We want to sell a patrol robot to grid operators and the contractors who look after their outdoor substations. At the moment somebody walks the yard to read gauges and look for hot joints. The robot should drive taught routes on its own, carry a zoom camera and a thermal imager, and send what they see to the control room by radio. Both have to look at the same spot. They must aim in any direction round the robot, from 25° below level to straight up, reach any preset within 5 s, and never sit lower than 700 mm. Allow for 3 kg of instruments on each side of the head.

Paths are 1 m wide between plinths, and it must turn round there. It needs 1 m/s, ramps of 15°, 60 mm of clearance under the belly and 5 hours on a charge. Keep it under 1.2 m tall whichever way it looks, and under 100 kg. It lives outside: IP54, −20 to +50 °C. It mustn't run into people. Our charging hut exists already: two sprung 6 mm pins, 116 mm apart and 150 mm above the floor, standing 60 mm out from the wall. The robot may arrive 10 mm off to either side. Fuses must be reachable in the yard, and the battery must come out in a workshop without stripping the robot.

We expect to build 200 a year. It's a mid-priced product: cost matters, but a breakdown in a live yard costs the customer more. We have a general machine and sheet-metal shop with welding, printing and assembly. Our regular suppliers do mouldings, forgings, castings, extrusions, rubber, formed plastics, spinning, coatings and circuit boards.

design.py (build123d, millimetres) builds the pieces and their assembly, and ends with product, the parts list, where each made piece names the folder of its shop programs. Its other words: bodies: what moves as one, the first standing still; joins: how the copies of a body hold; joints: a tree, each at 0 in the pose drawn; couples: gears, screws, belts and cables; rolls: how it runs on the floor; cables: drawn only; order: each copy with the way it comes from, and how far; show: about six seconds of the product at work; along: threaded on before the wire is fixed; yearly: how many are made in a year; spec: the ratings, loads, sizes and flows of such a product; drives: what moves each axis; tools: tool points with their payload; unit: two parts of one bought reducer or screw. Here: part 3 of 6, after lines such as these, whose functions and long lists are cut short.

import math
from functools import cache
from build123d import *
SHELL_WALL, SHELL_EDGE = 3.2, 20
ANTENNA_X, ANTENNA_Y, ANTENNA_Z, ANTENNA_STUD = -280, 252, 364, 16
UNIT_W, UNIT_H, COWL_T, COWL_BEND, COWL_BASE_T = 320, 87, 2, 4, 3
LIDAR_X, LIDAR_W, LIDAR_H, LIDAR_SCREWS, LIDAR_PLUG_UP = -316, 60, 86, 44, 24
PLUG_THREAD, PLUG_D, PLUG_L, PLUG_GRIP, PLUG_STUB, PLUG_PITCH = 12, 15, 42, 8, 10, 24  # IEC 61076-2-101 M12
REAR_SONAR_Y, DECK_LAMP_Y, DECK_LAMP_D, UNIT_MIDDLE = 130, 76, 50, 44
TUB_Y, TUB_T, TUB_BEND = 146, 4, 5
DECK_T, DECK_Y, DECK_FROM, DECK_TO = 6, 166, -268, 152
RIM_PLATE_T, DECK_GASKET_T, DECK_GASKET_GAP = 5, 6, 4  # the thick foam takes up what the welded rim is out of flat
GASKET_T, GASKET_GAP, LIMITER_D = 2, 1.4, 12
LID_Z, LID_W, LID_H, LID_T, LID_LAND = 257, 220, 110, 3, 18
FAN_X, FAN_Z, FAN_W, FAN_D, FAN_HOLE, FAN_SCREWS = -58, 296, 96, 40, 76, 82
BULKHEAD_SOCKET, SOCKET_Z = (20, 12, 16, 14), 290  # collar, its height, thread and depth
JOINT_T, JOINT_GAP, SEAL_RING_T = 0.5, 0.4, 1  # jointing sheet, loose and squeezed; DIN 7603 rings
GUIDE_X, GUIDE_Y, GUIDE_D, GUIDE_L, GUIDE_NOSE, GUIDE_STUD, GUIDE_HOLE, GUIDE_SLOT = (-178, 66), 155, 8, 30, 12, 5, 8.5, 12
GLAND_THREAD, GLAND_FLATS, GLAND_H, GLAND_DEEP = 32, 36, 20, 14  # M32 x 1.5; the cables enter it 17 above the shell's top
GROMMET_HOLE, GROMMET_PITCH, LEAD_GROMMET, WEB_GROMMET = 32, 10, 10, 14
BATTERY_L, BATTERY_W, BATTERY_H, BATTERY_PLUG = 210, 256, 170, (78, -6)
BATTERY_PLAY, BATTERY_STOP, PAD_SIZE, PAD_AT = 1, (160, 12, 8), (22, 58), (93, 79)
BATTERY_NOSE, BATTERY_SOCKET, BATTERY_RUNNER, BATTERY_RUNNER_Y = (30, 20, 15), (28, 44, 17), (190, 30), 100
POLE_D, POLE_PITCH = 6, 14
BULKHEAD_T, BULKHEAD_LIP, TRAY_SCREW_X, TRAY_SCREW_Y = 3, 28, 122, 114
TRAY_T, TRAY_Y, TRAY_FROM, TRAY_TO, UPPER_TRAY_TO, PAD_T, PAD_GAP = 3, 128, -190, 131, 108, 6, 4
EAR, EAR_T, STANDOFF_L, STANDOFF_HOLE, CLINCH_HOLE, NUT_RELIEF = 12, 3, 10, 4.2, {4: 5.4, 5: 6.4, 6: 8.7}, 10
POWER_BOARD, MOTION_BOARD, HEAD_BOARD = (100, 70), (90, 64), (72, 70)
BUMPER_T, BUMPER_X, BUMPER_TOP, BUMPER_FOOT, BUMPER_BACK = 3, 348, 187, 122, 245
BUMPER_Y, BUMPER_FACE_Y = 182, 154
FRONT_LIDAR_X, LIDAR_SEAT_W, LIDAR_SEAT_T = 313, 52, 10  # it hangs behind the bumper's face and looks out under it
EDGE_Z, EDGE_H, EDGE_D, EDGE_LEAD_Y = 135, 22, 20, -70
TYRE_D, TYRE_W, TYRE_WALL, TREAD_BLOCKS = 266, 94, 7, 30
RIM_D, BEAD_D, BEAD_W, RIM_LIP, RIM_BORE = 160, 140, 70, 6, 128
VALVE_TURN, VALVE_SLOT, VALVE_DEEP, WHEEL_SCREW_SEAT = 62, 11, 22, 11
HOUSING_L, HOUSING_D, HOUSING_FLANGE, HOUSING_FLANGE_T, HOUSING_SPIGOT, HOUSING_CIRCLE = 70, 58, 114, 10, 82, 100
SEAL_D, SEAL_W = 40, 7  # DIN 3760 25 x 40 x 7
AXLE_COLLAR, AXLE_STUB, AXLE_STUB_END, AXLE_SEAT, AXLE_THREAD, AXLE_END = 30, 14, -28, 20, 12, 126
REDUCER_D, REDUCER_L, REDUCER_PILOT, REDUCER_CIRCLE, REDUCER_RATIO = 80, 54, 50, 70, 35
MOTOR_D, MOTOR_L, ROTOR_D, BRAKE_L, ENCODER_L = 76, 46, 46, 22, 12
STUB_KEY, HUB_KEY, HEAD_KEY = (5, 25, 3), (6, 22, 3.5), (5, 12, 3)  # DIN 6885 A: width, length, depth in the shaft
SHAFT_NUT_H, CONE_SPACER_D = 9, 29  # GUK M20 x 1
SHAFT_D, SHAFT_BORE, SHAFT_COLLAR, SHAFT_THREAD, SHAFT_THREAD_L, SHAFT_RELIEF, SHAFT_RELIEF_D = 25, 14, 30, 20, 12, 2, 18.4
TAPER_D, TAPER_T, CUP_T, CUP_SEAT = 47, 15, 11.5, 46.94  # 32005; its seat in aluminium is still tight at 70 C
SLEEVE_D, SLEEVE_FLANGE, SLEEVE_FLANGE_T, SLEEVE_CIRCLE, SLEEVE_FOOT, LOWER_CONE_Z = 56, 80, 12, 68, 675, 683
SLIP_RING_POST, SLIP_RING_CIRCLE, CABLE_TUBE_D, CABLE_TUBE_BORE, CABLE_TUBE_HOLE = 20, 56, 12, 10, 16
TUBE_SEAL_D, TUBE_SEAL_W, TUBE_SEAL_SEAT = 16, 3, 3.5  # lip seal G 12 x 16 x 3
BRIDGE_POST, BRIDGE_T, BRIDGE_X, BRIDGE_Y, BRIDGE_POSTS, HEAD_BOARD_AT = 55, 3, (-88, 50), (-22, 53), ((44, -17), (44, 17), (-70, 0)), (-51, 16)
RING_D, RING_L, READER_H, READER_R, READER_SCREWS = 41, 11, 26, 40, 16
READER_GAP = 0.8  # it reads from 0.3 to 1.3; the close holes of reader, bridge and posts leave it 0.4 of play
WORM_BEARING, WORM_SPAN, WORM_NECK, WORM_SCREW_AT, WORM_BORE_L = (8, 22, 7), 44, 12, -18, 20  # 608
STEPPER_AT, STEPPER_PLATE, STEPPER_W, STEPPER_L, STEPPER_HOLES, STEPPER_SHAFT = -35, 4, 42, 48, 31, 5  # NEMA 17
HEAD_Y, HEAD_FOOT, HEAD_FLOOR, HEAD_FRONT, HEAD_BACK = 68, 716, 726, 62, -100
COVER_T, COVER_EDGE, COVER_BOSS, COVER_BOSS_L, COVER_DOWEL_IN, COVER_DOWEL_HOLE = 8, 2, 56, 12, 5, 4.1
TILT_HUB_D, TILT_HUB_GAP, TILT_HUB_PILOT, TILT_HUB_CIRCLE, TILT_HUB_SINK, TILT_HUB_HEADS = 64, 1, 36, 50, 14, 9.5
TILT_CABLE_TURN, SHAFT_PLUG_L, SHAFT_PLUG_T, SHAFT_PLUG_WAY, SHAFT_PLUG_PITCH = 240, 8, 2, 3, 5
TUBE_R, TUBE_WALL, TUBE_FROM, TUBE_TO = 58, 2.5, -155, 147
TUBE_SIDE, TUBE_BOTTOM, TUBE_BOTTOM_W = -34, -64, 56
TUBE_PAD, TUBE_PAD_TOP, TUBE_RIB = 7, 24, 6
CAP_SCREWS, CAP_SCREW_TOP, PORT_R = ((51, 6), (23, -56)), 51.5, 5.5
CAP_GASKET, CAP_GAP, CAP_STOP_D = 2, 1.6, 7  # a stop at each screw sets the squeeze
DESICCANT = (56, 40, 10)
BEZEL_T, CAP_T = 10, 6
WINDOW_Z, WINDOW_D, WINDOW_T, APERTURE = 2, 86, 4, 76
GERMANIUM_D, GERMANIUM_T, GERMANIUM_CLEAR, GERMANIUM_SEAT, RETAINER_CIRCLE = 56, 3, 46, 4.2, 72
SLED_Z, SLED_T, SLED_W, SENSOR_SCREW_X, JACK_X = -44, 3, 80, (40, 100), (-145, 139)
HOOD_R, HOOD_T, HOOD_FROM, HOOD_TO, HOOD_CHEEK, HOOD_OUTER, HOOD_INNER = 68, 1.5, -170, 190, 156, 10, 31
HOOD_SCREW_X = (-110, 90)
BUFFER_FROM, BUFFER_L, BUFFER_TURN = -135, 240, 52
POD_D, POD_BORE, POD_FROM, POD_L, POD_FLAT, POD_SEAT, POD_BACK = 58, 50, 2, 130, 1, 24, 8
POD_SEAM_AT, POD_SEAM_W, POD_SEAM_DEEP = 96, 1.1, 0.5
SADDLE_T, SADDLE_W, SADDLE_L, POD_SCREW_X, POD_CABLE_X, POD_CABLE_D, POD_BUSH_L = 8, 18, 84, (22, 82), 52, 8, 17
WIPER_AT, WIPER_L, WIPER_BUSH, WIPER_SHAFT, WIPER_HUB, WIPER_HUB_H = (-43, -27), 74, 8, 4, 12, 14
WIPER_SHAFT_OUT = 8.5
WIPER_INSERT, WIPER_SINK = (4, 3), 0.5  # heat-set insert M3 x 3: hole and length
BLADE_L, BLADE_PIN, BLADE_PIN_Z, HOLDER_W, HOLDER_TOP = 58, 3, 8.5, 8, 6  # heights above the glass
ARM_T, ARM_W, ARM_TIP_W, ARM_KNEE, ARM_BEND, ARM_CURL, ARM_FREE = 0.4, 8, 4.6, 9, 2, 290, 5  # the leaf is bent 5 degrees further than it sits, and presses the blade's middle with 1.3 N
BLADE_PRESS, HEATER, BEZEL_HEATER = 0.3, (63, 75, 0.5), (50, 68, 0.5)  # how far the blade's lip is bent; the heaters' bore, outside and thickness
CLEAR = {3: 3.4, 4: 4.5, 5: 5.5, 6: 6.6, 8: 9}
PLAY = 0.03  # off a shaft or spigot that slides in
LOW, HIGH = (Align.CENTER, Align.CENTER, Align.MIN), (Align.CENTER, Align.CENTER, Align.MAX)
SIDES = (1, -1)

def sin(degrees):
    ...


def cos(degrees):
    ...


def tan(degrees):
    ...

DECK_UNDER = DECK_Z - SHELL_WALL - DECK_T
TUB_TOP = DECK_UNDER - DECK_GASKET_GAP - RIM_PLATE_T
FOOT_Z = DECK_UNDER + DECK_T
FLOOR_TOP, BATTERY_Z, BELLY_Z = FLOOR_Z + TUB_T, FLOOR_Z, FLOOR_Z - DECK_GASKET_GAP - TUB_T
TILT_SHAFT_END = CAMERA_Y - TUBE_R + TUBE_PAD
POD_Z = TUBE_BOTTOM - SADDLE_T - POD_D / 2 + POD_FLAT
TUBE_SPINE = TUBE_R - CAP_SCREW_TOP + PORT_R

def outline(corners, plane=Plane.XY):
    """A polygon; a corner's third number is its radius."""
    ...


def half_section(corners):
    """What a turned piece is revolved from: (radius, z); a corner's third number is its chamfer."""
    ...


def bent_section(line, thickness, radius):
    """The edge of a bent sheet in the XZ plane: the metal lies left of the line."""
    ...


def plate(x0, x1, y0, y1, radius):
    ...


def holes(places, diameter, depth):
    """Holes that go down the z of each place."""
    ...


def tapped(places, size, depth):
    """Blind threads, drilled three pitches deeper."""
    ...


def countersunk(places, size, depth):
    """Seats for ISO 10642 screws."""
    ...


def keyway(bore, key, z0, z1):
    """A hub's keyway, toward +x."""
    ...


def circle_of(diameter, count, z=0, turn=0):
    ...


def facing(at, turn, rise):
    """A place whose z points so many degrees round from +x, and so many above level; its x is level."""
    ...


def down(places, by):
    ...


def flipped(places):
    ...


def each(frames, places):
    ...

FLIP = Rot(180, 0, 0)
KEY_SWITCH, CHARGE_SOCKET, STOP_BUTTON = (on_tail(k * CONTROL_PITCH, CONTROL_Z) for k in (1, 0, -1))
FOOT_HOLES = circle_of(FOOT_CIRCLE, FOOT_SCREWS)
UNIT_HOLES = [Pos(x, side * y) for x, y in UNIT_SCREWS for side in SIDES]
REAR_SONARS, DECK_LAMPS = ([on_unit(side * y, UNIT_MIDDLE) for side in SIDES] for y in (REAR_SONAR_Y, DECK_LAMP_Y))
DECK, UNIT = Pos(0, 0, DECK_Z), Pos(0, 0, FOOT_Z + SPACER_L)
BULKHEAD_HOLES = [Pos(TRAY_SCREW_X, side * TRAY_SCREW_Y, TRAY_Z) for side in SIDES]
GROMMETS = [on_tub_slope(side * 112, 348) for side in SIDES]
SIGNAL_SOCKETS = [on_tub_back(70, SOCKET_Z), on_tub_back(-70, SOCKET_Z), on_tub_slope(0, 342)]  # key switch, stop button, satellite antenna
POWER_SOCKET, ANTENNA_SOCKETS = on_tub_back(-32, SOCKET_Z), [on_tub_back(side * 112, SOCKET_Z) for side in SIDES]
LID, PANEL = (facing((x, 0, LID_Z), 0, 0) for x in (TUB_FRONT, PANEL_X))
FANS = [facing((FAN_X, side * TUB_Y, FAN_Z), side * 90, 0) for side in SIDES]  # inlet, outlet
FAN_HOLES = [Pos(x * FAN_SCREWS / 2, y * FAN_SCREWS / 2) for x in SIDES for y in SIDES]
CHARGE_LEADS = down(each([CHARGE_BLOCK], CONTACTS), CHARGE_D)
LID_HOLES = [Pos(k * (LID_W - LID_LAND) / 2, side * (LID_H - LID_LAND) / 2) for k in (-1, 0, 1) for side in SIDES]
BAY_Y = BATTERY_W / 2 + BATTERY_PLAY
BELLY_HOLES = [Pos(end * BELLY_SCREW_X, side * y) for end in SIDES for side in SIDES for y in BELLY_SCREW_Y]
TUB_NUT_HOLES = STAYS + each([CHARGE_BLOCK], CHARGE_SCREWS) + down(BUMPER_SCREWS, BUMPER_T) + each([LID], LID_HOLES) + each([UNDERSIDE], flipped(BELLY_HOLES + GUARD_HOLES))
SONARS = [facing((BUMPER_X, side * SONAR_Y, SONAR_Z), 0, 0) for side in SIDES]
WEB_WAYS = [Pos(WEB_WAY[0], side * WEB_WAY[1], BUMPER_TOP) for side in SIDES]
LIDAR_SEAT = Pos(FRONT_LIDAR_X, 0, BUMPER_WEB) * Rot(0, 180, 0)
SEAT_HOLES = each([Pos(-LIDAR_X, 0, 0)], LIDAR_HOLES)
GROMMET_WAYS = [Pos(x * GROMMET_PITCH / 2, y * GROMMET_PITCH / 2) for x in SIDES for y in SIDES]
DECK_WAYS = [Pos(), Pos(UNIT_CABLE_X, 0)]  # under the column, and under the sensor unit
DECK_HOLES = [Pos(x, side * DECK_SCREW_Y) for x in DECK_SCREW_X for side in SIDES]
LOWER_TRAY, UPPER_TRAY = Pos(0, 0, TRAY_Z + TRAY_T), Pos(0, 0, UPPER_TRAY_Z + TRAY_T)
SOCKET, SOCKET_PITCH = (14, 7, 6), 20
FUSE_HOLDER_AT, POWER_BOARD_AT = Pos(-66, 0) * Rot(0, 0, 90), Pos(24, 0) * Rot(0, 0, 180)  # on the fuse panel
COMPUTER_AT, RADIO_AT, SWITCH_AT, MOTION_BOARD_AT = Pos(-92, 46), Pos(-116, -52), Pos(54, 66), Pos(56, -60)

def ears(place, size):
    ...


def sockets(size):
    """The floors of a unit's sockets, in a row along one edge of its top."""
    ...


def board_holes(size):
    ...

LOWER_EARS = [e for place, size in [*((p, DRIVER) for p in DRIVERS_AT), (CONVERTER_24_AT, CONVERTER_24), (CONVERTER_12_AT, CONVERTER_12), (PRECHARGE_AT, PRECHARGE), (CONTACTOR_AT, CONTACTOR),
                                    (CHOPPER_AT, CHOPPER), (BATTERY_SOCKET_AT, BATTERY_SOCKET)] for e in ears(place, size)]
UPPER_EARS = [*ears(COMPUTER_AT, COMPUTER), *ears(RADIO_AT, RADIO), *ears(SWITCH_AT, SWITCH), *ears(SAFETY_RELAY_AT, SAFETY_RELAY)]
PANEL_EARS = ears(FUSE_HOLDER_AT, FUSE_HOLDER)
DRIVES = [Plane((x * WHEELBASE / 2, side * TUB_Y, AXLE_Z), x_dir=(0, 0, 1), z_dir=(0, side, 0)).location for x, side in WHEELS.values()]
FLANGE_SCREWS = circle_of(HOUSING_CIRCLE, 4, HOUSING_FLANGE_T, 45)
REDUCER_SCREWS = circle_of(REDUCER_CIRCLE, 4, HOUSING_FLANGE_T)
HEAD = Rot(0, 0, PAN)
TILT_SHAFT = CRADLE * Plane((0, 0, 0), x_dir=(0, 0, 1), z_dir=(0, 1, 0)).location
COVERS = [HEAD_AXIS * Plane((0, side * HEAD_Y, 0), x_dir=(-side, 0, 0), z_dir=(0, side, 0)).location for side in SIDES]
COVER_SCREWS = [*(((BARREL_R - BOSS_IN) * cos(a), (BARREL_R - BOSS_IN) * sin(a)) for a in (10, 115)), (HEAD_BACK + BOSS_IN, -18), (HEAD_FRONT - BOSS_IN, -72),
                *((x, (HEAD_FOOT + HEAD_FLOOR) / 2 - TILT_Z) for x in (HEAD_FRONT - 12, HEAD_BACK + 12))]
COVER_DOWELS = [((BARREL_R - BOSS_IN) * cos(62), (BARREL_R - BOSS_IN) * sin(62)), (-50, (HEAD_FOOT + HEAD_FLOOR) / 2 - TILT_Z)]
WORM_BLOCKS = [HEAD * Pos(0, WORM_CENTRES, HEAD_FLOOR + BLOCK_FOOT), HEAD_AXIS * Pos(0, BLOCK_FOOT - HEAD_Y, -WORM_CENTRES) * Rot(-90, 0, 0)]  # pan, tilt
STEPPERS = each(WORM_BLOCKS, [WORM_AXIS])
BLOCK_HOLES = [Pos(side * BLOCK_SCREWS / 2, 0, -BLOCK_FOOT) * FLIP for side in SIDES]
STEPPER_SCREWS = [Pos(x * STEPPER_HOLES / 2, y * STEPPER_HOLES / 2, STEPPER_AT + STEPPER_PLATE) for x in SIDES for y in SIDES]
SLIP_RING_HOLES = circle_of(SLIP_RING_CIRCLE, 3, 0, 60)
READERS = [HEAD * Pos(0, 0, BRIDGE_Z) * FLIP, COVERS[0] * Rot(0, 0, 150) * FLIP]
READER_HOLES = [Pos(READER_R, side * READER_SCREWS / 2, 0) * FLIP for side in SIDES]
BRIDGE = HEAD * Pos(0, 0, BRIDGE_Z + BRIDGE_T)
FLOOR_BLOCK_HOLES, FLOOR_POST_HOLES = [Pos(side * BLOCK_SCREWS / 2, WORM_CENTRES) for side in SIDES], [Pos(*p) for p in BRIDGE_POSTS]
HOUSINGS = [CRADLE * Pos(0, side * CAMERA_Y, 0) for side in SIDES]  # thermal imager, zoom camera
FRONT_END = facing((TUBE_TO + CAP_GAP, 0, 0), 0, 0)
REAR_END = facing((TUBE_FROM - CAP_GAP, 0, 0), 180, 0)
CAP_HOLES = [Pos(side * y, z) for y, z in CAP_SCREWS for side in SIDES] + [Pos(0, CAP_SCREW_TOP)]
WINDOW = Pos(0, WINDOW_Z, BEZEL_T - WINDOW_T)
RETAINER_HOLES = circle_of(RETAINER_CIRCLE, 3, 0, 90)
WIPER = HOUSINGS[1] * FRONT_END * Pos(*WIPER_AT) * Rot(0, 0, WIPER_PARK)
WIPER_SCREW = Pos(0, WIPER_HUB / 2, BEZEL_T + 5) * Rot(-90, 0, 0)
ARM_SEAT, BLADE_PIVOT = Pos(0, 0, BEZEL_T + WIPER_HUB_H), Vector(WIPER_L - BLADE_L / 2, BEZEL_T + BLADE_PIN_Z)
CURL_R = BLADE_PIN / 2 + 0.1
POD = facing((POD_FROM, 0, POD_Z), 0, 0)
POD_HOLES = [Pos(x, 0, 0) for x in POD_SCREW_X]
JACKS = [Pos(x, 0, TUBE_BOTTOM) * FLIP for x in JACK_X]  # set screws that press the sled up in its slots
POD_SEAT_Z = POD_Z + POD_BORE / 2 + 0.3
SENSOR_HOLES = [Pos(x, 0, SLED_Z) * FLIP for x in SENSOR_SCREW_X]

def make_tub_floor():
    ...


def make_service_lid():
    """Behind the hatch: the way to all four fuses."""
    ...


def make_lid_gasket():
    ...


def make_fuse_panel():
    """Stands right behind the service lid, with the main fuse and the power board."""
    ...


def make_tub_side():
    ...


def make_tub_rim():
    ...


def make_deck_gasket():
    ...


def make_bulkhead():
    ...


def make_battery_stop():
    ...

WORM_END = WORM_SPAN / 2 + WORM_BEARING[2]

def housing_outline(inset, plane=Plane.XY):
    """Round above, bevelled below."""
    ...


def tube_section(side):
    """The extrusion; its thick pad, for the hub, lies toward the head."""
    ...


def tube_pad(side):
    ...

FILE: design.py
def camera_tube(side):
    pad = tube_pad(side)
    with BuildPart() as tube:
        extrude(Plane.YZ.offset(TUBE_FROM) * tube_section(side), TUBE_TO - TUBE_FROM, dir=(1, 0, 0))
        tapped(down(each([FRONT_END, REAR_END], CAP_HOLES), CAP_GAP), 4, 12)
        holes([pad], TILT_HUB_PILOT, TUBE_PAD + 6)
        holes(each([pad], circle_of(TILT_HUB_CIRCLE, 4, 0, 45)), 5, TUBE_PAD + 6)
        holes([Pos(x, 0, TUBE_R) for x in HOOD_SCREW_X], 4, TUBE_SPINE)
        holes(flipped(down(POD_HOLES, -TUBE_BOTTOM)) + JACKS, 4, TUBE_RIB)
        holes([Pos(POD_CABLE_X, 0, TUBE_BOTTOM) * FLIP], POD_CABLE_D, TUBE_RIB)
    return tube.part


def make_imager_tube():
    return camera_tube(1)


def make_camera_tube():
    return camera_tube(-1)


def make_cap_gasket():
    with BuildPart() as gasket:
        with BuildSketch(mode=Mode.PRIVATE) as opening:
            add(housing_outline(4))
            with Locations(*CAP_HOLES):
                Circle(PORT_R + 2.5, mode=Mode.SUBTRACT)
        with BuildSketch():
            add(housing_outline(0.3))
            add(opening.sketch, mode=Mode.SUBTRACT)
            with Locations(*CAP_HOLES):
                Circle(CAP_STOP_D / 2 - 0.1, mode=Mode.SUBTRACT)
        extrude(amount=CAP_GASKET, dir=(0, 0, -1))
    return gasket.part


def make_rear_cap():
    with BuildPart() as cap:
        extrude(housing_outline(0), CAP_T, dir=(0, 0, 1))
        countersunk(down(CAP_HOLES, -CAP_T), 4, CAP_T)
    return cap.part


def bezel_blank():
    with BuildPart() as bezel:
        extrude(housing_outline(0), BEZEL_T, dir=(0, 0, 1))
        chamfer(bezel.edges().group_by(Axis.Z)[-1], 1)
        countersunk(down(CAP_HOLES, -BEZEL_T), 4, BEZEL_T)
        holes([WINDOW * FLIP], WINDOW_D + 1, WINDOW_T)
    return bezel.part


def make_camera_bezel():
    with BuildPart() as bezel:
        add(bezel_blank())
        holes([WINDOW], APERTURE, BEZEL_T)
        holes([Pos(*WIPER_AT, BEZEL_T)], WIPER_BUSH, BEZEL_T)
    return bezel.part


def make_imager_bezel():
    with BuildPart() as bezel:
        add(bezel_blank())
        holes([WINDOW], GERMANIUM_D + 1, GERMANIUM_SEAT)  # the pane lies on an O-ring
        holes([WINDOW], GERMANIUM_CLEAR + 2, BEZEL_T)
        holes(each([WINDOW], RETAINER_HOLES), 3, BEZEL_T)
    return bezel.part


def make_window_ring():
    with BuildPart() as ring:
        revolve(half_section([(GERMANIUM_CLEAR / 2, 0), (WINDOW_D / 2, 0), (WINDOW_D / 2, WINDOW_T, 0.4), (GERMANIUM_CLEAR / 2, WINDOW_T, 2.5)]), Axis.Z)
        countersunk(down(RETAINER_HOLES, -WINDOW_T), 3, WINDOW_T)
    return ring.part


def make_sled():
    with BuildPart() as sled:
        extrude(plate(TUBE_FROM - CAP_GAP + 0.3, TUBE_TO + CAP_GAP - 0.3, -SLED_W / 2, SLED_W / 2, 3), SLED_T)
        extrude(plate(TUBE_FROM + 20, -5, -22, 22, 12), SLED_T, mode=Mode.SUBTRACT)
        holes([Pos(x, 0, SLED_T) for x in SENSOR_SCREW_X], CLEAR[4], SLED_T)
    return sled.part


HOOD_ARCS = {1: (HOOD_OUTER, 180 - HOOD_INNER), -1: (HOOD_INNER, 180 - HOOD_OUTER)}  # the edge toward the head stands higher, over the hub


def hood(side):
    start, end = HOOD_ARCS[side]
    skin = Face.extrude(Edge.make_circle(HOOD_R, Plane.YZ.offset(HOOD_FROM), start, end), (HOOD_TO - HOOD_FROM + 10, 0, 0))
    visor = outline([(HOOD_FROM - 10, 0), (HOOD_CHEEK, 0), (HOOD_TO, HOOD_R), (HOOD_TO, 2 * HOOD_R), (HOOD_FROM - 10, 2 * HOOD_R)], Plane.XZ)
    with BuildPart() as shape:
        extrude(visor, 2 * HOOD_R, both=True)
    with BuildPart() as shade:
        thicken((skin & shape.part).face(), HOOD_T, normal_override=(0, 0, 1))
        holes([Pos(x, 0, HOOD_R + 3) for x in HOOD_SCREW_X], CLEAR[4], 5)
    return shade.part


def make_imager_hood():
    return hood(1)


def make_camera_hood():
    return hood(-1)


def make_pod():
    r, top = POD_D / 2, Rot(-90, 0, 0)
    with BuildPart() as pod:
        revolve(half_section([(0, 0), (r, 0, 5), (r, POD_L, 1.5), (POD_BORE / 2 + 1, POD_L, 0.5), (POD_BORE / 2 + 1, POD_L - POD_SEAT), (POD_BORE / 2, POD_L - POD_SEAT), (POD_BORE / 2, POD_BACK), (0, POD_BACK)]), Axis.Z)
        with BuildSketch(Plane.XY.offset(POD_SEAM_AT)):  # the seam of its front ring is a groove
            Circle(r + 1)
            Circle(r - POD_SEAM_DEEP, mode=Mode.SUBTRACT)
        extrude(amount=POD_SEAM_W, mode=Mode.SUBTRACT)
        with Locations((0, r - POD_FLAT, 0)):
            Box(POD_D, POD_D, POD_L, align=(Align.CENTER, Align.MIN, Align.MIN), mode=Mode.SUBTRACT)
        screws = [Pos(0, 0, x - POD_FROM) * top for x in POD_SCREW_X]
        holes(down(screws, -r), CLEAR[4], r)
        holes(down(screws, POD_Z - POD_SEAT_Z), 8, POD_D)  # the driver's way, and a drain
        holes([Pos(0, r, POD_CABLE_X - POD_FROM) * top], POD_CABLE_D, r)
    return pod.part


def make_saddle():
    with BuildPart() as saddle:
        extrude(plate(POD_CABLE_X - SADDLE_L / 2, POD_CABLE_X + SADDLE_L / 2, -SADDLE_W / 2, SADDLE_W / 2, 4), -SADDLE_T)
        holes(POD_HOLES, CLEAR[4], SADDLE_T)
        holes([Pos(POD_CABLE_X, 0)], POD_CABLE_D, SADDLE_T)
    return saddle.part


def make_wiper_hub():
    with BuildPart() as hub:
        with Locations((0, 0, BEZEL_T + 1)):
            Cylinder(WIPER_HUB / 2, WIPER_HUB_H, align=LOW)
        with Locations(ARM_SEAT):  # the channel keys the arm
            Box(WIPER_HUB, ARM_W + 0.3, 1, align=LOW, mode=Mode.SUBTRACT)
        with BuildSketch(Plane.XY.offset(BEZEL_T)):  # D bore; the shaft's end stops on its floor
            Circle(WIPER_SHAFT / 2 + 0.1)
            with Locations((0, WIPER_SHAFT - 0.4)):
                Rectangle(WIPER_SHAFT, WIPER_SHAFT, mode=Mode.SUBTRACT)
        extrude(amount=WIPER_SHAFT_OUT, mode=Mode.SUBTRACT)
        holes([WIPER_SCREW], WIPER_INSERT[0], WIPER_SINK + WIPER_INSERT[1])
        holes([WIPER_SCREW], CLEAR[3], WIPER_HUB / 2)
        holes([ARM_SEAT], *WIPER_INSERT)
        holes([ARM_SEAT], CLEAR[3], WIPER_INSERT[1] + 1.3)
    return hub.part

ARM_ROOT = Vector(ARM_KNEE, ARM_SEAT.position.Z)
ARM_SPAN = math.sqrt((BLADE_PIVOT - ARM_ROOT).length ** 2 - CURL_R**2)
ARM_DROP = math.degrees(math.atan2(ARM_ROOT.Y - BLADE_PIVOT.Y, BLADE_PIVOT.X - ARM_ROOT.X) - math.atan2(CURL_R, ARM_SPAN))
ARM_LINE = [(-WIPER_HUB / 2 + 1, ARM_ROOT.Y), (ARM_KNEE, ARM_ROOT.Y), (ARM_KNEE + ARM_SPAN * cos(ARM_DROP), ARM_ROOT.Y - ARM_SPAN * sin(ARM_DROP))]
ARM_TAPER = (ARM_SPAN - 14, ARM_SPAN - 4)  # from the knee


def make_wiper_arm():
    """A leaf spring, whose end is curled round the blade's pin."""
    wide, narrow = (ARM_KNEE + along * cos(ARM_DROP) for along in ARM_TAPER)
    half = [(ARM_LINE[0][0], ARM_W / 2), (wide, ARM_W / 2), (narrow, ARM_TIP_W / 2), (WIPER_L, ARM_TIP_W / 2)]
    curl = Pos(BLADE_PIVOT.X, 0, BLADE_PIVOT.Y) * Rot(0, ARM_DROP, 0)
    with BuildPart() as arm:
        extrude(bent_section(ARM_LINE, ARM_T, ARM_BEND), ARM_W / 2, both=True)
        revolve(curl * outline([(y, z) for y, z in ((-ARM_W / 2, CURL_R), (ARM_W / 2, CURL_R), (ARM_W / 2, CURL_R + ARM_T), (-ARM_W / 2, CURL_R + ARM_T))], Plane.YZ), Axis(curl.position, (0, 1, 0)), ARM_CURL)
        extrude(outline([*half, *((x, -y) for x, y in half[::-1])]), 2 * ARM_ROOT.Y, mode=Mode.INTERSECT)
        holes([ARM_SEAT * Pos(0, 0, ARM_T)], CLEAR[3], ARM_T)
    return arm.part


# ======== Bought: fasteners, bearings and seals


def socket(top, flats, depth):
    with BuildSketch(Plane.XY.offset(top)) as hexagon:
        RegularPolygon(flats / 2, 6, major_radius=False)
    extrude(hexagon.sketch, -depth, mode=Mode.SUBTRACT)


def shank(d, length):
    return [(0, -length), (d / 2, -length, min(0.12 * d, 0.6)), (d / 2, 0)]


@cache
def make_cap_screw(d, length):
    head, flats = {3: (5.5, 2.5), 4: (7, 3), 5: (8.5, 4), 6: (10, 5), 8: (13, 6)}[d]
    with BuildPart() as screw:
        revolve(half_section([*shank(d, length), (head / 2, 0), (head / 2, d, 0.1 * d), (0, d)]), Axis.Z)
        socket(d, flats, 0.55 * d)
    return screw.part


@cache
def make_button_screw(d, length):
    with BuildPart() as screw:
        revolve(half_section([*shank(d, length), (0.95 * d, 0), (0.95 * d, 0.08 * d), (0.86 * d, 0.22 * d), (0.64 * d, 0.43 * d), (0.38 * d, 0.55 * d), (0, 0.55 * d)]), Axis.Z)
        socket(0.55 * d, {3: 2, 4: 2.5, 5: 3}[d], 0.33 * d)
    return screw.part


@cache
def make_countersunk_screw(d, length):
    with BuildPart() as screw:
        revolve(half_section([*shank(d, length)[:2], (d / 2, -0.62 * d), (1.12 * d, 0), (0, 0)]), Axis.Z)
        socket(0, {3: 2, 4: 2.5}[d], 0.4 * d)
    return screw.part


@cache
def make_set_screw(d, length):
    with BuildPart() as screw:
        revolve(half_section([*shank(d, length), (0, 0)]), Axis.Z)
        socket(0, d / 2, 0.5 * d)
    return screw.part


@cache
def make_ring(bore, outside, length):
    """A washer, shim, sleeve, insert or clinch standoff."""
    with BuildPart() as ring:
        Cylinder(outside / 2, length, align=LOW)
        holes([FLIP], bore, length)
    return ring.part


@cache
def make_nut(d, flats, height, collar=0):
    with BuildPart() as nut:
        with BuildSketch():
            RegularPolygon(flats / 2, 6, major_radius=False)
        extrude(amount=height)
        if collar:
            Cylinder(0.46 * flats, height + collar, align=LOW)
        holes([FLIP], d, height + collar)
    return nut.part


def make_shaft_nut():
    """The collar holds a nylon ring, which locks it."""
    with BuildPart() as nut:
        revolve(half_section([(10, 0), (15, 0), (16, 1), (16, 6, 1), (13.5, 6), (13.5, SHAFT_NUT_H, 1), (10, SHAFT_NUT_H)]), Axis.Z)
        with PolarLocations(16, 4):
            Box(4, 4, 6, align=LOW, mode=Mode.SUBTRACT)
    return nut.part


def make_clinch_nut(d):
    body, height = {4: (7.9, 2), 5: (8.7, 2), 6: (11, 4)}[d]
    with BuildPart() as nut:
        revolve(half_section([(d / 2, -0.9), (CLINCH_HOLE[d] / 2, -0.9), (CLINCH_HOLE[d] / 2, 0), (body / 2, 0), (body / 2, height), (d / 2, height)]), Axis.Z)
    return nut.part


SEAL_RINGS = {3: (3.5, 6), 4: (4.2, 8), 5: (5.2, 9), 6: (6.2, 10)}


def make_sealing_ring(d):
    return make_ring(*SEAL_RINGS[d], SEAL_RING_T)


def make_insert(d, length):
    with BuildPart() as insert:
        Cylinder(d / 2 + 0.5, length, align=HIGH)
        holes([Pos()], d, length)
    return insert.part


@cache
def make_post(d, flats, length, stud):
    """A hexagon standoff; with a stud below, or tapped at both ends."""
    with BuildPart() as post:
        with BuildSketch():
            RegularPolygon(flats / 2, 6, major_radius=False)
        extrude(amount=length)
        holes([Pos(0, 0, length)] if stud else [Pos(0, 0, length), FLIP], d, 2.5 * d)
        if stud:
            Cylinder(d / 2, stud, align=HIGH)
    return post.part


@cache
def make_dowel(d, length, edge=0):
    with BuildPart() as pin:
        revolve(half_section([(0, 0), (d / 2, 0, edge or 0.1 * d), (d / 2, length, edge or 0.1 * d), (0, length)]), Axis.Z)
    return pin.part


def make_guide_pin():  # without its spanner flats
    stud = DECK_T - 0.5
    with BuildPart() as pin:
        revolve(half_section([(0, stud), (GUIDE_STUD / 2, stud, 0.4), (GUIDE_STUD / 2, 0), (GUIDE_D / 2, 0), (GUIDE_D / 2, GUIDE_NOSE - GUIDE_L), (1, -GUIDE_L), (0, -GUIDE_L)]), Axis.Z)
    return pin.part


@cache
def make_key(key):
    with BuildPart() as bar:
        with BuildSketch():
            SlotOverall(key[1], key[0])
        extrude(amount=key[0])
    return bar.part


def make_circlip(groove, width, thickness):
    with BuildPart() as clip:
        with BuildSketch():
            Circle(groove / 2)
            with Locations((0, -0.2 * width)):
                Circle(groove / 2 - 0.8 * width, mode=Mode.SUBTRACT)
            Rectangle(1.7 * width, groove, align=(Align.CENTER, Align.MAX), mode=Mode.SUBTRACT)
        extrude(amount=thickness)
    return clip.part


def ball_track(radius, width):
    return [(radius, 0.3 * width), (radius - 0.6, 0.35 * width), (radius - 0.6, 0.65 * width), (radius, 0.7 * width)]


def make_inner_ring(bearing, land):
    with BuildPart() as ring:
        revolve(half_section([(bearing[0] / 2, 0, 0.4), (land / 2, 0), *ball_track(land / 2, bearing[2]), (land / 2, bearing[2]), (bearing[0] / 2, bearing[2], 0.4)]), Axis.Z)
    return ring.part


def make_outer_ring(bearing, land):
    """With its balls and seals, which stand back from the faces."""
    r, w, race = bearing[1] / 2, bearing[2], bearing[1] / 2 - 0.14 * (bearing[1] - bearing[0])
    with BuildPart() as ring:
        revolve(half_section([(land / 2 + 0.04, 0.3), (race, 0.3), (race, 0), (r, 0, 0.4), (r, w, 0.4), (race, w), (race, w - 0.3), (land / 2 + 0.04, w - 0.3), *ball_track(land / 2 + 0.04, w)[::-1]]), Axis.Z)
    return ring.part


def raceway(z):
    return 18.7 + z * tan(16)


def make_taper_cup():
    with BuildPart() as cup:
        revolve(half_section([(raceway(0) + 0.04, 0), (TAPER_D / 2, 0, 0.6), (TAPER_D / 2, CUP_T), (raceway(CUP_T) + 0.04, CUP_T)]), Axis.Z)
    return cup.part


def make_taper_cone():
    """The inner ring with its set of rollers."""
    with BuildPart() as cone:
        revolve(half_section([(SHAFT_D / 2, 0), (14.8, 0), (14.8, 2), (raceway(2), 2), (raceway(CUP_T), CUP_T), (18, 13), (18, TAPER_T), (SHAFT_D / 2, TAPER_T, 0.6)]), Axis.Z)
    return cone.part


@cache
def make_shaft_seal(shaft, outside):
    """The air side lies on z = 0."""
    r, big = shaft / 2, outside / 2
    with BuildPart() as seal:
        revolve(half_section([(r, 0.3), (r + 1.5, 0), (big, 0, 0.5), (big, SEAL_W, 0.5), (big - 2, SEAL_W), (big - 2, 2), (r + 2.4, 2), (r + 2.4, 6.6), (r + 1.6, 6.6), (r, 5), (r + 1.4, 2), (r, 0.8)]), Axis.Z)
    return seal.part


def make_tube_seal():
    """Its back lies on z = 0, and its lip points down, against the damp."""
    r, big = CABLE_TUBE_D / 2, TUBE_SEAL_D / 2
    with BuildPart() as seal:
        revolve(half_section([(r + 0.4, 0), (big, 0, 0.3), (big, -TUBE_SEAL_W), (big - 0.8, -TUBE_SEAL_W), (big - 0.8, -1), (r + 0.5, 0.3 - TUBE_SEAL_W), (r, 0.3 - TUBE_SEAL_W), (r, 1 - TUBE_SEAL_W)]), Axis.Z)
    return seal.part


def make_shaft_plug():
    """Closes round the leads in the tilt shaft's end; its flange covers the hub's keyway."""
    neck, flange = SHAFT_BORE / 2 + 0.6, TILT_HUB_PILOT / 2 - 1
    with BuildPart() as plug:
        revolve(half_section([(0, -SHAFT_PLUG_L), (neck, -SHAFT_PLUG_L, 1.2), (neck, 0), (flange, 0), (flange, SHAFT_PLUG_T, 0.5), (0, SHAFT_PLUG_T)]), Axis.Z)
        holes([Pos(x * SHAFT_PLUG_PITCH / 2, y * SHAFT_PLUG_PITCH / 2, SHAFT_PLUG_T) for x in SIDES for y in SIDES], SHAFT_PLUG_WAY, SHAFT_PLUG_T + SHAFT_PLUG_L)
    return plug.part


def make_v_ring():
    """It is stretched onto a tilt hub, and its lip is bent by the face at z = 0."""
    r, bore = TILT_HUB_D / 2, 0.975 * TILT_HUB_D / 2
    with BuildPart() as ring:
        revolve(half_section([(bore, 2.4), (r + 4.6, -0.2), (r + 5, 0.5), (r + 1.8, 2.6), (r + 5, 3.4), (r + 5, 7, 0.5), (bore, 7)]), Axis.Z)
    return ring.part


def make_o_ring(bore, cord):
    with BuildPart() as ring:
        Torus((bore + cord) / 2, cord / 2)
    return ring.part


# ======== Bought: wheels and drives


def tyre_section(inset):
    r, w, bead = TYRE_D / 2 - inset, TYRE_W / 2 - inset, BEAD_W / 2 - inset
    half = [(BEAD_D / 2, bead), (RIM_D / 2 + 0.5, bead), (RIM_D / 2 + 12, w, 20 - inset), (r, w, 29 - inset)]
    return outline([*half, *((c[0], -c[1], *c[2:]) for c in half[::-1])], Plane.XZ)


def make_tyre():
    with BuildPart() as tyre:
        revolve(tyre_section(0), Axis.Z)
        revolve(tyre_section(TYRE_WALL), Axis.Z, mode=Mode.SUBTRACT)
        for z in (-14, 0, 14):
            revolve(half_section([(TYRE_D / 2 - 3, z - 1.5), (TYRE_D, z - 1.5), (TYRE_D, z + 1.5), (TYRE_D / 2 - 3, z + 1.5)]), Axis.Z, mode=Mode.SUBTRACT)
        with Locations(*[Rot(0, 0, 360 * (k + side / 4) / TREAD_BLOCKS) * Pos(TYRE_D / 2 - 3.6, 0, side * 32) * Rot(0, -side * 29, 0) for k in range(TREAD_BLOCKS) for side in SIDES]):
            Box(7, 3.5, 32, mode=Mode.SUBTRACT)
    return tyre.part


def make_inner_tube():
    valve = Rot(0, 0, VALVE_TURN) * Pos(BEAD_D / 2 - 19, 0, VALVE_DEEP - 6 - BEAD_W / 2)
    with BuildPart() as tube:
        revolve(tyre_section(TYRE_WALL), Axis.Z)
        revolve(outline([(BEAD_D / 2 + 1.5, -25), (TYRE_D / 2 - 10, -25, 12), (TYRE_D / 2 - 10, 25, 12), (BEAD_D / 2 + 1.5, 25)], Plane.XZ), Axis.Z, mode=Mode.SUBTRACT)
        with Locations(valve * Rot(0, 90, 0)):
            Cylinder(3.8, 20, align=LOW)
        with Locations(valve * Pos(0, 0, -5)):
            Cylinder(4.2, 30, align=LOW)
    return tube.part


MOTOR_AT = -TUB_T - REDUCER_L
BRAKE_AT = MOTOR_AT - MOTOR_L


def make_reducer():
    r = REDUCER_D / 2
    with BuildPart() as case:
        revolve(half_section([(13.05, 2.5 - TUB_T), (REDUCER_PILOT / 2 - PLAY, 2.5 - TUB_T, 0.5), (REDUCER_PILOT / 2 - PLAY, -TUB_T), (r, -TUB_T, 1), (r, -22), (r - 2, -22), (r - 2, MOTOR_AT + 8), (r, MOTOR_AT + 8), (r, MOTOR_AT, 1),
                              (4.05, MOTOR_AT), (4.05, MOTOR_AT + 4), (31, MOTOR_AT + 4), (31, -22), (13.05, -22)]), Axis.Z)
        holes(circle_of(REDUCER_CIRCLE, 4, -TUB_T), 5, 13)
    return case.part


def make_reducer_output():
    """Hollow shaft and planet carrier; the gears aren't drawn."""
    with BuildPart() as output:
        revolve(half_section([(AXLE_STUB / 2, -2, 0.5), (13, -2), (13, -22.1), (30, -22.1), (30, MOTOR_AT + 4.1), (4.5, MOTOR_AT + 4.1), (4.5, AXLE_STUB_END - 6), (0, AXLE_STUB_END - 6), (0, AXLE_STUB_END - 2), (AXLE_STUB / 2, AXLE_STUB_END - 2)]), Axis.Z)
        keyway(AXLE_STUB, STUB_KEY, AXLE_STUB_END, -2)
    return output.part


def make_wheel_stator():
    with BuildPart() as stator:
        revolve(half_section([(4.05, MOTOR_AT), (MOTOR_D / 2, MOTOR_AT), (MOTOR_D / 2, BRAKE_AT, 2), (4.05, BRAKE_AT), (4.05, BRAKE_AT + 6), (ROTOR_D / 2 + 0.5, BRAKE_AT + 6), (ROTOR_D / 2 + 0.5, MOTOR_AT - 6), (4.05, MOTOR_AT - 6)]), Axis.Z)
        with Locations(*circle_of(MOTOR_D, 12, MOTOR_AT - 6, 15)):
            Box(6, 4, MOTOR_L - 12, align=HIGH, mode=Mode.SUBTRACT)  # cooling ribs
    return stator.part


def make_wheel_rotor():
    with BuildPart() as rotor:
        revolve(half_section([(0, MOTOR_AT + 18), (4, MOTOR_AT + 18), (4, MOTOR_AT - 6.1), (ROTOR_D / 2, MOTOR_AT - 6.1), (ROTOR_D / 2, BRAKE_AT + 6.1), (4, BRAKE_AT + 6.1), (4, BRAKE_AT - BRAKE_L - 7), (0, BRAKE_AT - BRAKE_L - 7)]), Axis.Z)
    return rotor.part


def make_wheel_brake():
    with BuildPart() as brake:
        revolve(half_section([(4.2, BRAKE_AT), (30, BRAKE_AT), (30, BRAKE_AT - 6), (34, BRAKE_AT - 6), (34, BRAKE_AT - BRAKE_L, 1), (4.2, BRAKE_AT - BRAKE_L)]), Axis.Z)
    return brake.part


def make_wheel_encoder():
    top = BRAKE_AT - BRAKE_L
    with BuildPart() as encoder:
        revolve(half_section([(4.2, top), (24, top), (24, top - ENCODER_L, 2), (0, top - ENCODER_L), (0, top - 8), (4.2, top - 8)]), Axis.Z)
    return encoder.part


def make_stepper():
    with BuildPart() as motor:
        Box(STEPPER_W + 0.3, STEPPER_W + 0.3, STEPPER_L, align=HIGH)
        chamfer(motor.edges().filter_by(Axis.Z), 4.5)
        Cylinder(WORM_BEARING[1] / 2 - PLAY, 2, align=LOW)
        holes([Pos(0, 0, 2)], STEPPER_SHAFT + 0.1, STEPPER_L)
        holes([Pos(0, 0, -8)], 26.3, STEPPER_L - 17)
        holes([Pos(p.position.X, p.position.Y) for p in STEPPER_SCREWS], 3, 4.5)
    return motor.part


def make_stepper_rotor():
    with BuildPart() as rotor:
        revolve(half_section([(0, 24), (2.5, 24, 0.4), (2.5, -8.1), (13, -8.1), (13, 9.1 - STEPPER_L), (2.5, 9.1 - STEPPER_L), (2.5, 3 - STEPPER_L), (0, 3 - STEPPER_L)]), Axis.Z)
        with Locations((0, -3, 24)):
            Box(5, 2, 15, align=HIGH, mode=Mode.SUBTRACT)
    return rotor.part


def make_encoder_ring():
    with BuildPart() as ring:
        revolve(half_section([(SHAFT_D / 2, 0, 0.4), (RING_D / 2, 0), (RING_D / 2, RING_L - 1), (16.5, RING_L - 1), (16.5, RING_L), (SHAFT_D / 2, RING_L, 0.4)]), Axis.Z)
    return ring.part


def make_encoder_reader():
    near = COVER_BOSS / 2 + 1
    with BuildPart() as reader:
        extrude(outline([(near, 0), (READER_R + 5, 0), (READER_R + 5, READER_H), (RING_D / 2 + READER_GAP, READER_H), (RING_D / 2 + READER_GAP, READER_H - 8), (near, READER_H - 8)], Plane.XZ), 12, both=True)
        holes(READER_HOLES, 3, 8)
    return reader.part


def make_slip_ring():
    with BuildPart() as case:
        Cylinder(SLIP_RING_CIRCLE / 2 + 5, 3, align=HIGH)
        Cylinder(11, 38, align=HIGH)
        holes([Pos()], 14.1, 34)
        holes(SLIP_RING_HOLES, CLEAR[3], 3)
    return case.part


def make_slip_ring_rotor():
    with BuildPart() as rotor:
        revolve(half_section([(0, -33.9), (7, -33.9), (7, 2), (CABLE_TUBE_BORE / 2 - PLAY, 2), (CABLE_TUBE_BORE / 2 - PLAY, 10, 0.5), (0, 10)]), Axis.Z)
    return rotor.part


def make_wiper_motor():
    with BuildPart() as motor:
        Cylinder(8, 46, align=HIGH)
        Cylinder(WIPER_BUSH / 2, BEZEL_T, align=LOW)
        holes([Pos(0, 0, BEZEL_T)], WIPER_SHAFT + 0.1, BEZEL_T + 12)
        holes([Pos(0, 0, -4)], 12.2, 8)
    return motor.part


def make_wiper_shaft():
    with BuildPart() as shaft:
        revolve(half_section([(0, -11.9), (6, -11.9), (6, -4.1), (WIPER_SHAFT / 2, -4.1), (WIPER_SHAFT / 2, BEZEL_T + WIPER_SHAFT_OUT, 0.3), (0, BEZEL_T + WIPER_SHAFT_OUT)]), Axis.Z)
        with Locations((0, WIPER_SHAFT - 0.5, BEZEL_T + 0.5)):
            Box(WIPER_SHAFT, WIPER_SHAFT, 10, align=LOW, mode=Mode.SUBTRACT)
    return shaft.part


def make_wiper_blade():
    with BuildPart() as blade:
        extrude(outline([(-1.5, 4), (-1.5, 2.5), (-0.3, -BLADE_PRESS), (0.3, -BLADE_PRESS), (1.5, 2.5), (1.5, 4)], Plane.YZ), BLADE_L / 2, both=True)
    return blade.part


def make_blade_holder():
    """The blade's stiff back, with two ears for the pin; it rocks in the arm's curl, and so lies flat on the glass."""
    with BuildPart() as holder:
        with Locations((0, 0, HOLDER_TOP)):
            Box(BLADE_L, 4, HOLDER_TOP - 4, align=HIGH)
        extrude(outline([(-4, 4), (4, 4), (3, BLADE_PIN_Z + 3, 2), (-3, BLADE_PIN_Z + 3, 2)], Plane.XZ), HOLDER_W / 2, both=True)
        with Locations((0, 0, HOLDER_TOP)):
            Box(BLADE_L, ARM_TIP_W + 0.4, BLADE_PIN_Z, align=LOW, mode=Mode.SUBTRACT)
        holes([Pos(0, -HOLDER_W / 2, BLADE_PIN_Z) * Rot(90, 0, 0)], BLADE_PIN, HOLDER_W)
    return holder.part


def make_desiccant():
    with BuildPart() as pack:
        extrude(plate(-DESICCANT[0] / 2, DESICCANT[0] / 2, -DESICCANT[1] / 2, DESICCANT[1] / 2, 5), DESICCANT[2])
    return pack.part


def make_hood_buffer():
    """As it lies on the tube, along z."""
    with BuildPart() as buffer:
        revolve(half_section([(TUBE_R, 0), (HOOD_R + 0.3, 0), (HOOD_R + 0.3, BUFFER_L), (TUBE_R, BUFFER_L)]).rotate(Axis.Z, -4), Axis.Z, 8)
    return buffer.part


# ======== Bought: electrics and sensors


def make_battery():
    with BuildPart() as battery:
        extrude(plate(-BATTERY_L / 2, BATTERY_L / 2, -BATTERY_W / 2, BATTERY_W / 2, 8), BATTERY_H)
        chamfer(battery.edges().group_by(Axis.Z)[-1], 1)
        with Locations((*BATTERY_PLUG, BATTERY_H)):
            Box(*BATTERY_NOSE, align=LOW)
        chamfer(battery.edges().group_by(Axis.Z)[-1], 2.5)
        holes([Pos(*BATTERY_PLUG, BATTERY_H + BATTERY_NOSE[2]) * Pos(side * POLE_PITCH / 2, 0) for side in SIDES], POLE_D, BATTERY_NOSE[2] - 3)
        with Locations(*[(0, side * BATTERY_RUNNER_Y) for side in SIDES]):
            Box(*BATTERY_RUNNER, DECK_GASKET_GAP, align=HIGH)
        with Locations(*[(0, side * (BATTERY_W / 2 - 35), BATTERY_H) for side in SIDES]):
            Box(100, 30, 20, align=HIGH, mode=Mode.SUBTRACT)  # grips
    return battery.part


def make_case(size):
    """A cased unit with an ear at each end."""
    length, width, height = size
    with BuildPart() as case:
        extrude(plate(-length / 2, length / 2, -width / 2, width / 2, 2), height)
        extrude(plate(-length / 2 - EAR, length / 2 + EAR, -9, 9, 3), EAR_T)
        holes(ears(Pos(), size), CLEAR[4], EAR_T)
    return case.part


def make_battery_socket():
    """The battery plugs itself in as it rises."""
    with BuildPart() as housing:
        add(make_case(BATTERY_SOCKET))
        Box(BATTERY_NOSE[1] + 2, BATTERY_NOSE[0] + 2, BATTERY_NOSE[2] - PAD_GAP - TRAY_T + 2, align=LOW, mode=Mode.SUBTRACT)
        with GridLocations(0, POLE_PITCH, 1, 2):
            Cylinder(POLE_D / 2, BATTERY_SOCKET[2] - 2, align=LOW)
    return housing.part


def make_module(size, fins=0, rows=1):
    """On top of its case it has fins, and keyed sockets along one edge or both."""
    length, width, height = size
    with BuildPart() as module:
        add(make_case(size))
        with Locations(*each(circle_of(0, rows), sockets(size))):
            Box(*SOCKET, align=LOW, mode=Mode.SUBTRACT)
        if fins:
            with Locations((0, 7, height)):
                with GridLocations(0, (width - 20) / fins, 1, fins):
                    Box(length, 4, 6, align=HIGH, mode=Mode.SUBTRACT)
    return module.part


def make_panel_part(head, rise, thread, depth, bore=0):
    """A round unit whose head lies on a panel, with its threaded body through it."""
    with BuildPart() as part:
        revolve(half_section([(bore / 2, -depth), (thread / 2, -depth, 0.6), (thread / 2, 0), (head / 2, 0), (head / 2, rise, min(2, rise / 3)), (bore / 2, rise)]), Axis.Z)
    return part.part


def make_louvre():
    """The case of the filter fan and of the outlet filter: slats that shed rain downward, before a filter mat."""
    with BuildPart() as case:
        extrude(plate(-FAN_W / 2, FAN_W / 2, -FAN_W / 2, FAN_W / 2, 6), EAR_T)
        Cylinder(FAN_HOLE / 2 + 4, FAN_D, align=LOW)
        Cylinder(FAN_HOLE / 2 - 0.5, TUB_T + 2, align=HIGH)
        with Locations(*[Pos(0, 9 * k, FAN_D) * Rot(35, 0, 0) for k in range(-2, 3)]):
            Box(56, 4, 14, mode=Mode.SUBTRACT)
        holes(down(FAN_HOLES, -EAR_T), CLEAR[4], EAR_T)
    return case.part


def make_ring_lamp():
    with BuildPart() as lamp:
        add(make_panel_part(DECK_LAMP_D, 6, 22, 13))
        holes([Pos(0, 0, 6)], DECK_LAMP_D - 16, 2)
    return lamp.part


def make_stop_head():
    with BuildPart() as head:
        revolve(outline([(0, 11), (9, 11), (9, 20), (20, 20, 1.5), (20, 39, 9), (0, 39)], Plane.XZ), Axis.Z)
    return head.part


def make_rotary_switch(head, depth, handle):
    with BuildPart() as switch:
        add(make_panel_part(head, 10, 22, depth))
        with Locations((0, 0, 10)):
            Box(6, head - 6, handle, align=LOW)
    return switch.part


def make_grommet(hole, wall, bore, ways=(Pos(),)):
    neck = hole / 2
    with BuildPart() as grommet:
        revolve(half_section([(0, 2), (neck + 2, 2, 0.8), (neck + 2, 0), (neck, 0), (neck, -wall), (neck + 1, -wall), (neck - 0.6, -wall - 2.5), (0, -wall - 2.5)]), Axis.Z)
        holes(down(ways, -2), bore, wall + 5)
    return grommet.part


def make_deck_gland():
    with BuildPart() as gland:
        add(make_panel_part(GLAND_FLATS - 1, GLAND_H, GLAND_THREAD, GLAND_DEEP))
        with BuildSketch(Plane.XY.offset(SHELL_WALL + 1)):
            RegularPolygon(GLAND_FLATS / 2, 6, major_radius=False)
        extrude(amount=8)
        holes(down(GROMMET_WAYS[:3], -GLAND_H), 4.4, GLAND_H + GLAND_DEEP)
    return gland.part


def make_safety_edge():
    with BuildPart() as edge:
        extrude(outline([(0, -EDGE_H / 2), (EDGE_D, -EDGE_H / 2, 9), (EDGE_D, EDGE_H / 2, 9), (0, EDGE_H / 2)], Plane.XZ), BUMPER_FACE_Y, both=True)
    return edge.part


def make_dome(diameter, height, stud, depth):
    with BuildPart() as dome:
        with BuildSketch(Plane.XZ):
            with BuildLine():
                Polyline((0, height), (0, -depth), (stud / 2, -depth), (stud / 2, 0), (diameter / 2, 0), (diameter / 2, height - min(0.8 * height, 0.4 * diameter)))
                TangentArc((0, height), (diameter / 2, height - min(0.8 * height, 0.4 * diameter)), tangent=(1, 0))
            make_face()
        revolve(axis=Axis.Z)
    return dome.part


def make_antenna(length, diameter):
    with BuildPart() as antenna:
        revolve(outline([(0, -22), (ANTENNA_STUD / 2, -22), (ANTENNA_STUD / 2, 0), (11, 0), (11, 8), (diameter / 2 + 1, 10), (diameter / 2 + 1, 62), (diameter / 2, 64), (diameter / 2, length, 5), (0, length)], Plane.XZ), Axis.Z)
    return antenna.part


def make_antenna_plug():
    with BuildPart() as plug:
        revolve(half_section([(0, -10), (ANTENNA_STUD / 2, -10), (ANTENNA_STUD / 2, 0), (10, 0, 0.5), (10, -16, 1), (6, -16), (5, -38), (0, -38)]), Axis.Z)
    return plug.part


def lidar_sockets(turn):
    """Supply and signals, and Ethernet; turn: the side that they are swivelled to."""
    return [Rot(0, 0, turn) * facing((LIDAR_W / 2, side * PLUG_PITCH / 2, LIDAR_PLUG_UP - COWL_BASE_T), 0, 0) for side in SIDES]


def make_lidar_plug():
    r = PLUG_D / 2
    with BuildPart() as plug:
        revolve(half_section([(0, PLUG_GRIP), (PLUG_THREAD / 2, PLUG_GRIP), (PLUG_THREAD / 2, 0), (r, 0, 0.5), (r, 12, 0.5), (r - 1, 12), (r - 1, 28), (4, PLUG_L), (0, PLUG_L)]), Axis.Z)
    return plug.part


def make_lidar(turn):
    with BuildPart() as lidar:
        extrude(plate(-LIDAR_W / 2, LIDAR_W / 2, -LIDAR_W / 2, LIDAR_W / 2, 8), 44)
        revolve(outline([(0, 44), (27, 44), (23, LIDAR_H, 4), (0, LIDAR_H)], Plane.XZ), Axis.Z)
        holes(SEAT_HOLES, 4, 8)
        with Locations(*lidar_sockets(turn)):
            Cylinder(PLUG_THREAD / 2, PLUG_STUB, align=LOW)
    return lidar.part


def make_sensor_block(length, side, lens, reach):
    """A camera: its body on a foot, and its lens, which ends just behind the window."""
    front = TUBE_TO - 1
    with BuildPart() as camera:
        extrude(Plane.YZ.offset(front - reach) * plate(-side / 2, side / 2, WINDOW_Z - side / 2, WINDOW_Z + side / 2, 4), -length)
        extrude(Pos(0, 0, SLED_Z + SLED_T) * plate(SENSOR_SCREW_X[0] - 8, SENSOR_SCREW_X[1] + 8, -12, 12, 3), WINDOW_Z - SLED_Z - SLED_T - side / 2 + 1)
        with Locations(facing((front, 0, WINDOW_Z), 0, 0)):
            Cylinder(lens / 2, reach, align=HIGH)
            Cone(lens / 2 - 8, lens / 2 - 3, 5, align=HIGH, mode=Mode.SUBTRACT)
        holes(down(SENSOR_HOLES, SLED_T), 4, 8)
    return camera.part


def make_pod_insert(recess):
    """A lamp or a microphone that sits in the pod's mouth."""
    r = POD_BORE / 2 + 0.95
    with BuildPart() as insert:
        revolve(half_section([(0, 0), (r, 0, 0.5), (r, POD_SEAT - 2), (r - 4, POD_SEAT - 2), (r - 12, POD_SEAT - 2 - recess), (0, POD_SEAT - 2 - recess)]), Axis.Z)
    return insert.part


def put_at(piece, places):
    return [place * piece for place in places]


def up(frames, z):
    return down(frames, -z)


def behind(places, sheet):
    """On the far face of a sheet, pointing away from it."""
    return flipped(down(places, sheet))


# ---- Places of the copies that have a list of their own
TUB_SIDES = [Plane.XZ.offset(y).location for y in (-TUB_Y, TUB_Y - TUB_T)]
BULKHEADS = [Rot(), Rot(0, 0, 180)]
CLINCH_NUTS = each(DRIVES, flipped(down(FLANGE_SCREWS, HOUSING_FLANGE_T + TUB_T)))
DECK_TOP, DECK_BELOW = Pos(0, 0, FOOT_Z), Pos(0, 0, DECK_UNDER)
BOARDS = [PANEL * POWER_BOARD_AT, UPPER_TRAY * MOTION_BOARD_AT, BRIDGE * Pos(*HEAD_BOARD_AT)]
BOARD_POSTS = [board * hole for board, size in zip(BOARDS, (POWER_BOARD, MOTION_BOARD, HEAD_BOARD)) for hole in board_holes(size)]
BOARD_UP = STANDOFF_L - TRAY_T
ALL_SONARS = SONARS + each([UNIT], REAR_SONARS)
CONTROLS = [KEY_SWITCH, STOP_BUTTON, CHARGE_SOCKET]
PAN_CUPS = [Pos(0, 0, HEAD_FLOOR - TAPER_T), Pos(0, 0, LOWER_CONE_Z + TAPER_T) * FLIP]
TAPERS = PAN_CUPS + flipped(COVERS)
WORM_BEARINGS = each(STEPPERS, [Pos(0, 0, -WORM_END), Pos(0, 0, WORM_SPAN / 2)])
COVER_HOLES = [cover * Pos(-side * x, z, COVER_T) for cover, side in zip(COVERS, SIDES) for x, z in COVER_SCREWS]
DOWELS = [cover * Pos(-side * x, z, -8) for cover, side in zip(COVERS, SIDES) for x, z in COVER_DOWELS]
CAP_PLACES = [housing * end for housing in HOUSINGS for end in (FRONT_END, REAR_END)]
SHAFT_PLUGS = [TILT_SHAFT * Rot(0, 0, TILT_CABLE_TURN) * end * Pos(0, 0, TILT_SHAFT_END) for end in (Rot(), FLIP)]
HOOD_SPACERS = each(HOUSINGS, [Pos(x, 0, TUBE_R) for x in HOOD_SCREW_X])
IMAGER_WINDOW, CAMERA_WINDOW = (housing * FRONT_END * WINDOW for housing in HOUSINGS)
BEZEL_BACK = CAP_PLACES[0] * Pos(0, WINDOW_Z) * FLIP  # the imager's; its heater lies inside the window ring's screws
POD_MOUTHS = each(HOUSINGS, [POD * Pos(0, 0, POD_L - POD_SEAT)])
LIDAR, FRONT_LIDAR = UNIT * Pos(LIDAR_X, 0, COWL_BASE_T), LIDAR_SEAT * Pos(0, 0, LIDAR_SEAT_T)
LIDAR_PLUGS = up(each([LIDAR], lidar_sockets(0)) + each([FRONT_LIDAR], lidar_sockets(90)), PLUG_STUB - PLUG_GRIP)
BLADE = WIPER * Pos(BLADE_PIVOT.X, 0, BEZEL_T)
BLADE_EAR = BLADE * Pos(0, HOLDER_W / 2, BLADE_PIN_Z) * Rot(90, 0, 0)
DECK_ENTRIES, TRAY_EARS = each([DECK_TOP], DECK_WAYS), each([LOWER_TRAY], LOWER_EARS) + each([UPPER_TRAY], UPPER_EARS) + each([PANEL], PANEL_EARS)
BUFFERS = [housing * Rot(side * BUFFER_TURN, 0, 0) for housing in HOUSINGS for side in SIDES]

# Where a screw passes a seal, a sealing ring lies under its head
REDUCER_SEATS, LID_SEATS = each(DRIVES, REDUCER_SCREWS), up(each([LID], LID_HOLES), GASKET_GAP + LID_T)

FOOT_SEATS, COWL_SEATS = each([DECK_BELOW], flipped(FOOT_HOLES)), each([DECK_BELOW], flipped(UNIT_HOLES))
BELLY_SEATS = flipped(up(BELLY_HOLES, BELLY_Z))
BLOCK_SEATS = up(each(WORM_BLOCKS[:1], BLOCK_HOLES), HEAD_FLOOR - HEAD_FOOT - SEAL_RING_T) + up(each(WORM_BLOCKS[1:], BLOCK_HOLES), COVER_T)
POST_SEATS, READER_SEATS = flipped(up(each([HEAD], FLOOR_POST_HOLES), HEAD_FOOT + SEAL_RING_T)), up(each(READERS[1:], READER_HOLES), COVER_T)

if __name__ == "__main__":
    assembly = Compound(children=[
        make_tub_floor(),  # Tub floor-1
        *put_at(make_tub_side(), TUB_SIDES),  # Tub side
        *put_at(make_bulkhead(), BULKHEADS),  # Bulkhead
        *put_at(make_battery_stop(), [Pos(0, side * (BAY_Y + BATTERY_STOP[1] / 2), FLOOR_TOP) for side in SIDES]),  # Battery stop
        PANEL * make_fuse_panel(),  # Fuse panel-1
        Pos(0, 0, TUB_TOP) * make_tub_rim(),  # Tub rim-1
        Pos(0, 0, TUB_TOP + RIM_PLATE_T) * make_deck_gasket(),  # Deck gasket-1
        LID * make_lid_gasket(),  # Lid gasket-1
        *put_at(make_ring(6.1, LIMITER_D, GASKET_GAP), each([LID], LID_HOLES)),  # Gasket stop
        *put_at(make_ring(6.1, LIMITER_D, DECK_GASKET_GAP), up(DECK_HOLES, TUB_TOP + RIM_PLATE_T)),  # Deck gasket stop
        LID * Pos(0, 0, GASKET_GAP) * make_service_lid(),  # Service lid-1
        *put_at(make_sealing_ring(5), LID_SEATS),  # Lid screw seal
        *put_at(make_button_screw(5, 12), up(LID_SEATS, SEAL_RING_T)),  # Lid screw, nylon patch
        *put_at(make_clinch_nut(6), CLINCH_NUTS),  # Clinch nut
        *put_at(make_clinch_nut(5), behind(TUB_NUT_HOLES, TUB_T)),  # Tub nut
        *put_at(make_clinch_nut(5), behind(each(BULKHEADS, BULKHEAD_HOLES), BULKHEAD_T)),  # Bulkhead nut
        *put_at(make_grommet(GROMMET_HOLE, TUB_T, 5.4, GROMMET_WAYS), GROMMETS),  # Cable entry
        *put_at(make_grommet(LEAD_GROMMET, TUB_T, 4.6), CHARGE_LEADS),  # Lead grommet
        *put_at(make_grommet(WEB_GROMMET, BUMPER_T, 10), WEB_WAYS),  # Bumper grommet
        FANS[0] * make_louvre(),  # Filter fan-1
        FANS[1] * make_louvre(),  # Outlet filter-1
        *put_at(make_clinch_nut(4), behind(each(FANS, FAN_HOLES), TUB_T)),  # Fan nut
        *put_at(make_button_screw(4, 10), up(each(FANS, FAN_HOLES), EAR_T)),  # Fan screw, nylon patch
        *put_at(make_panel_part(*BULKHEAD_SOCKET), SIGNAL_SOCKETS),  # Signal socket
        POWER_SOCKET * make_panel_part(*BULKHEAD_SOCKET),  # Power socket-1
        *put_at(make_panel_part(*BULKHEAD_SOCKET), ANTENNA_SOCKETS),  # Antenna socket
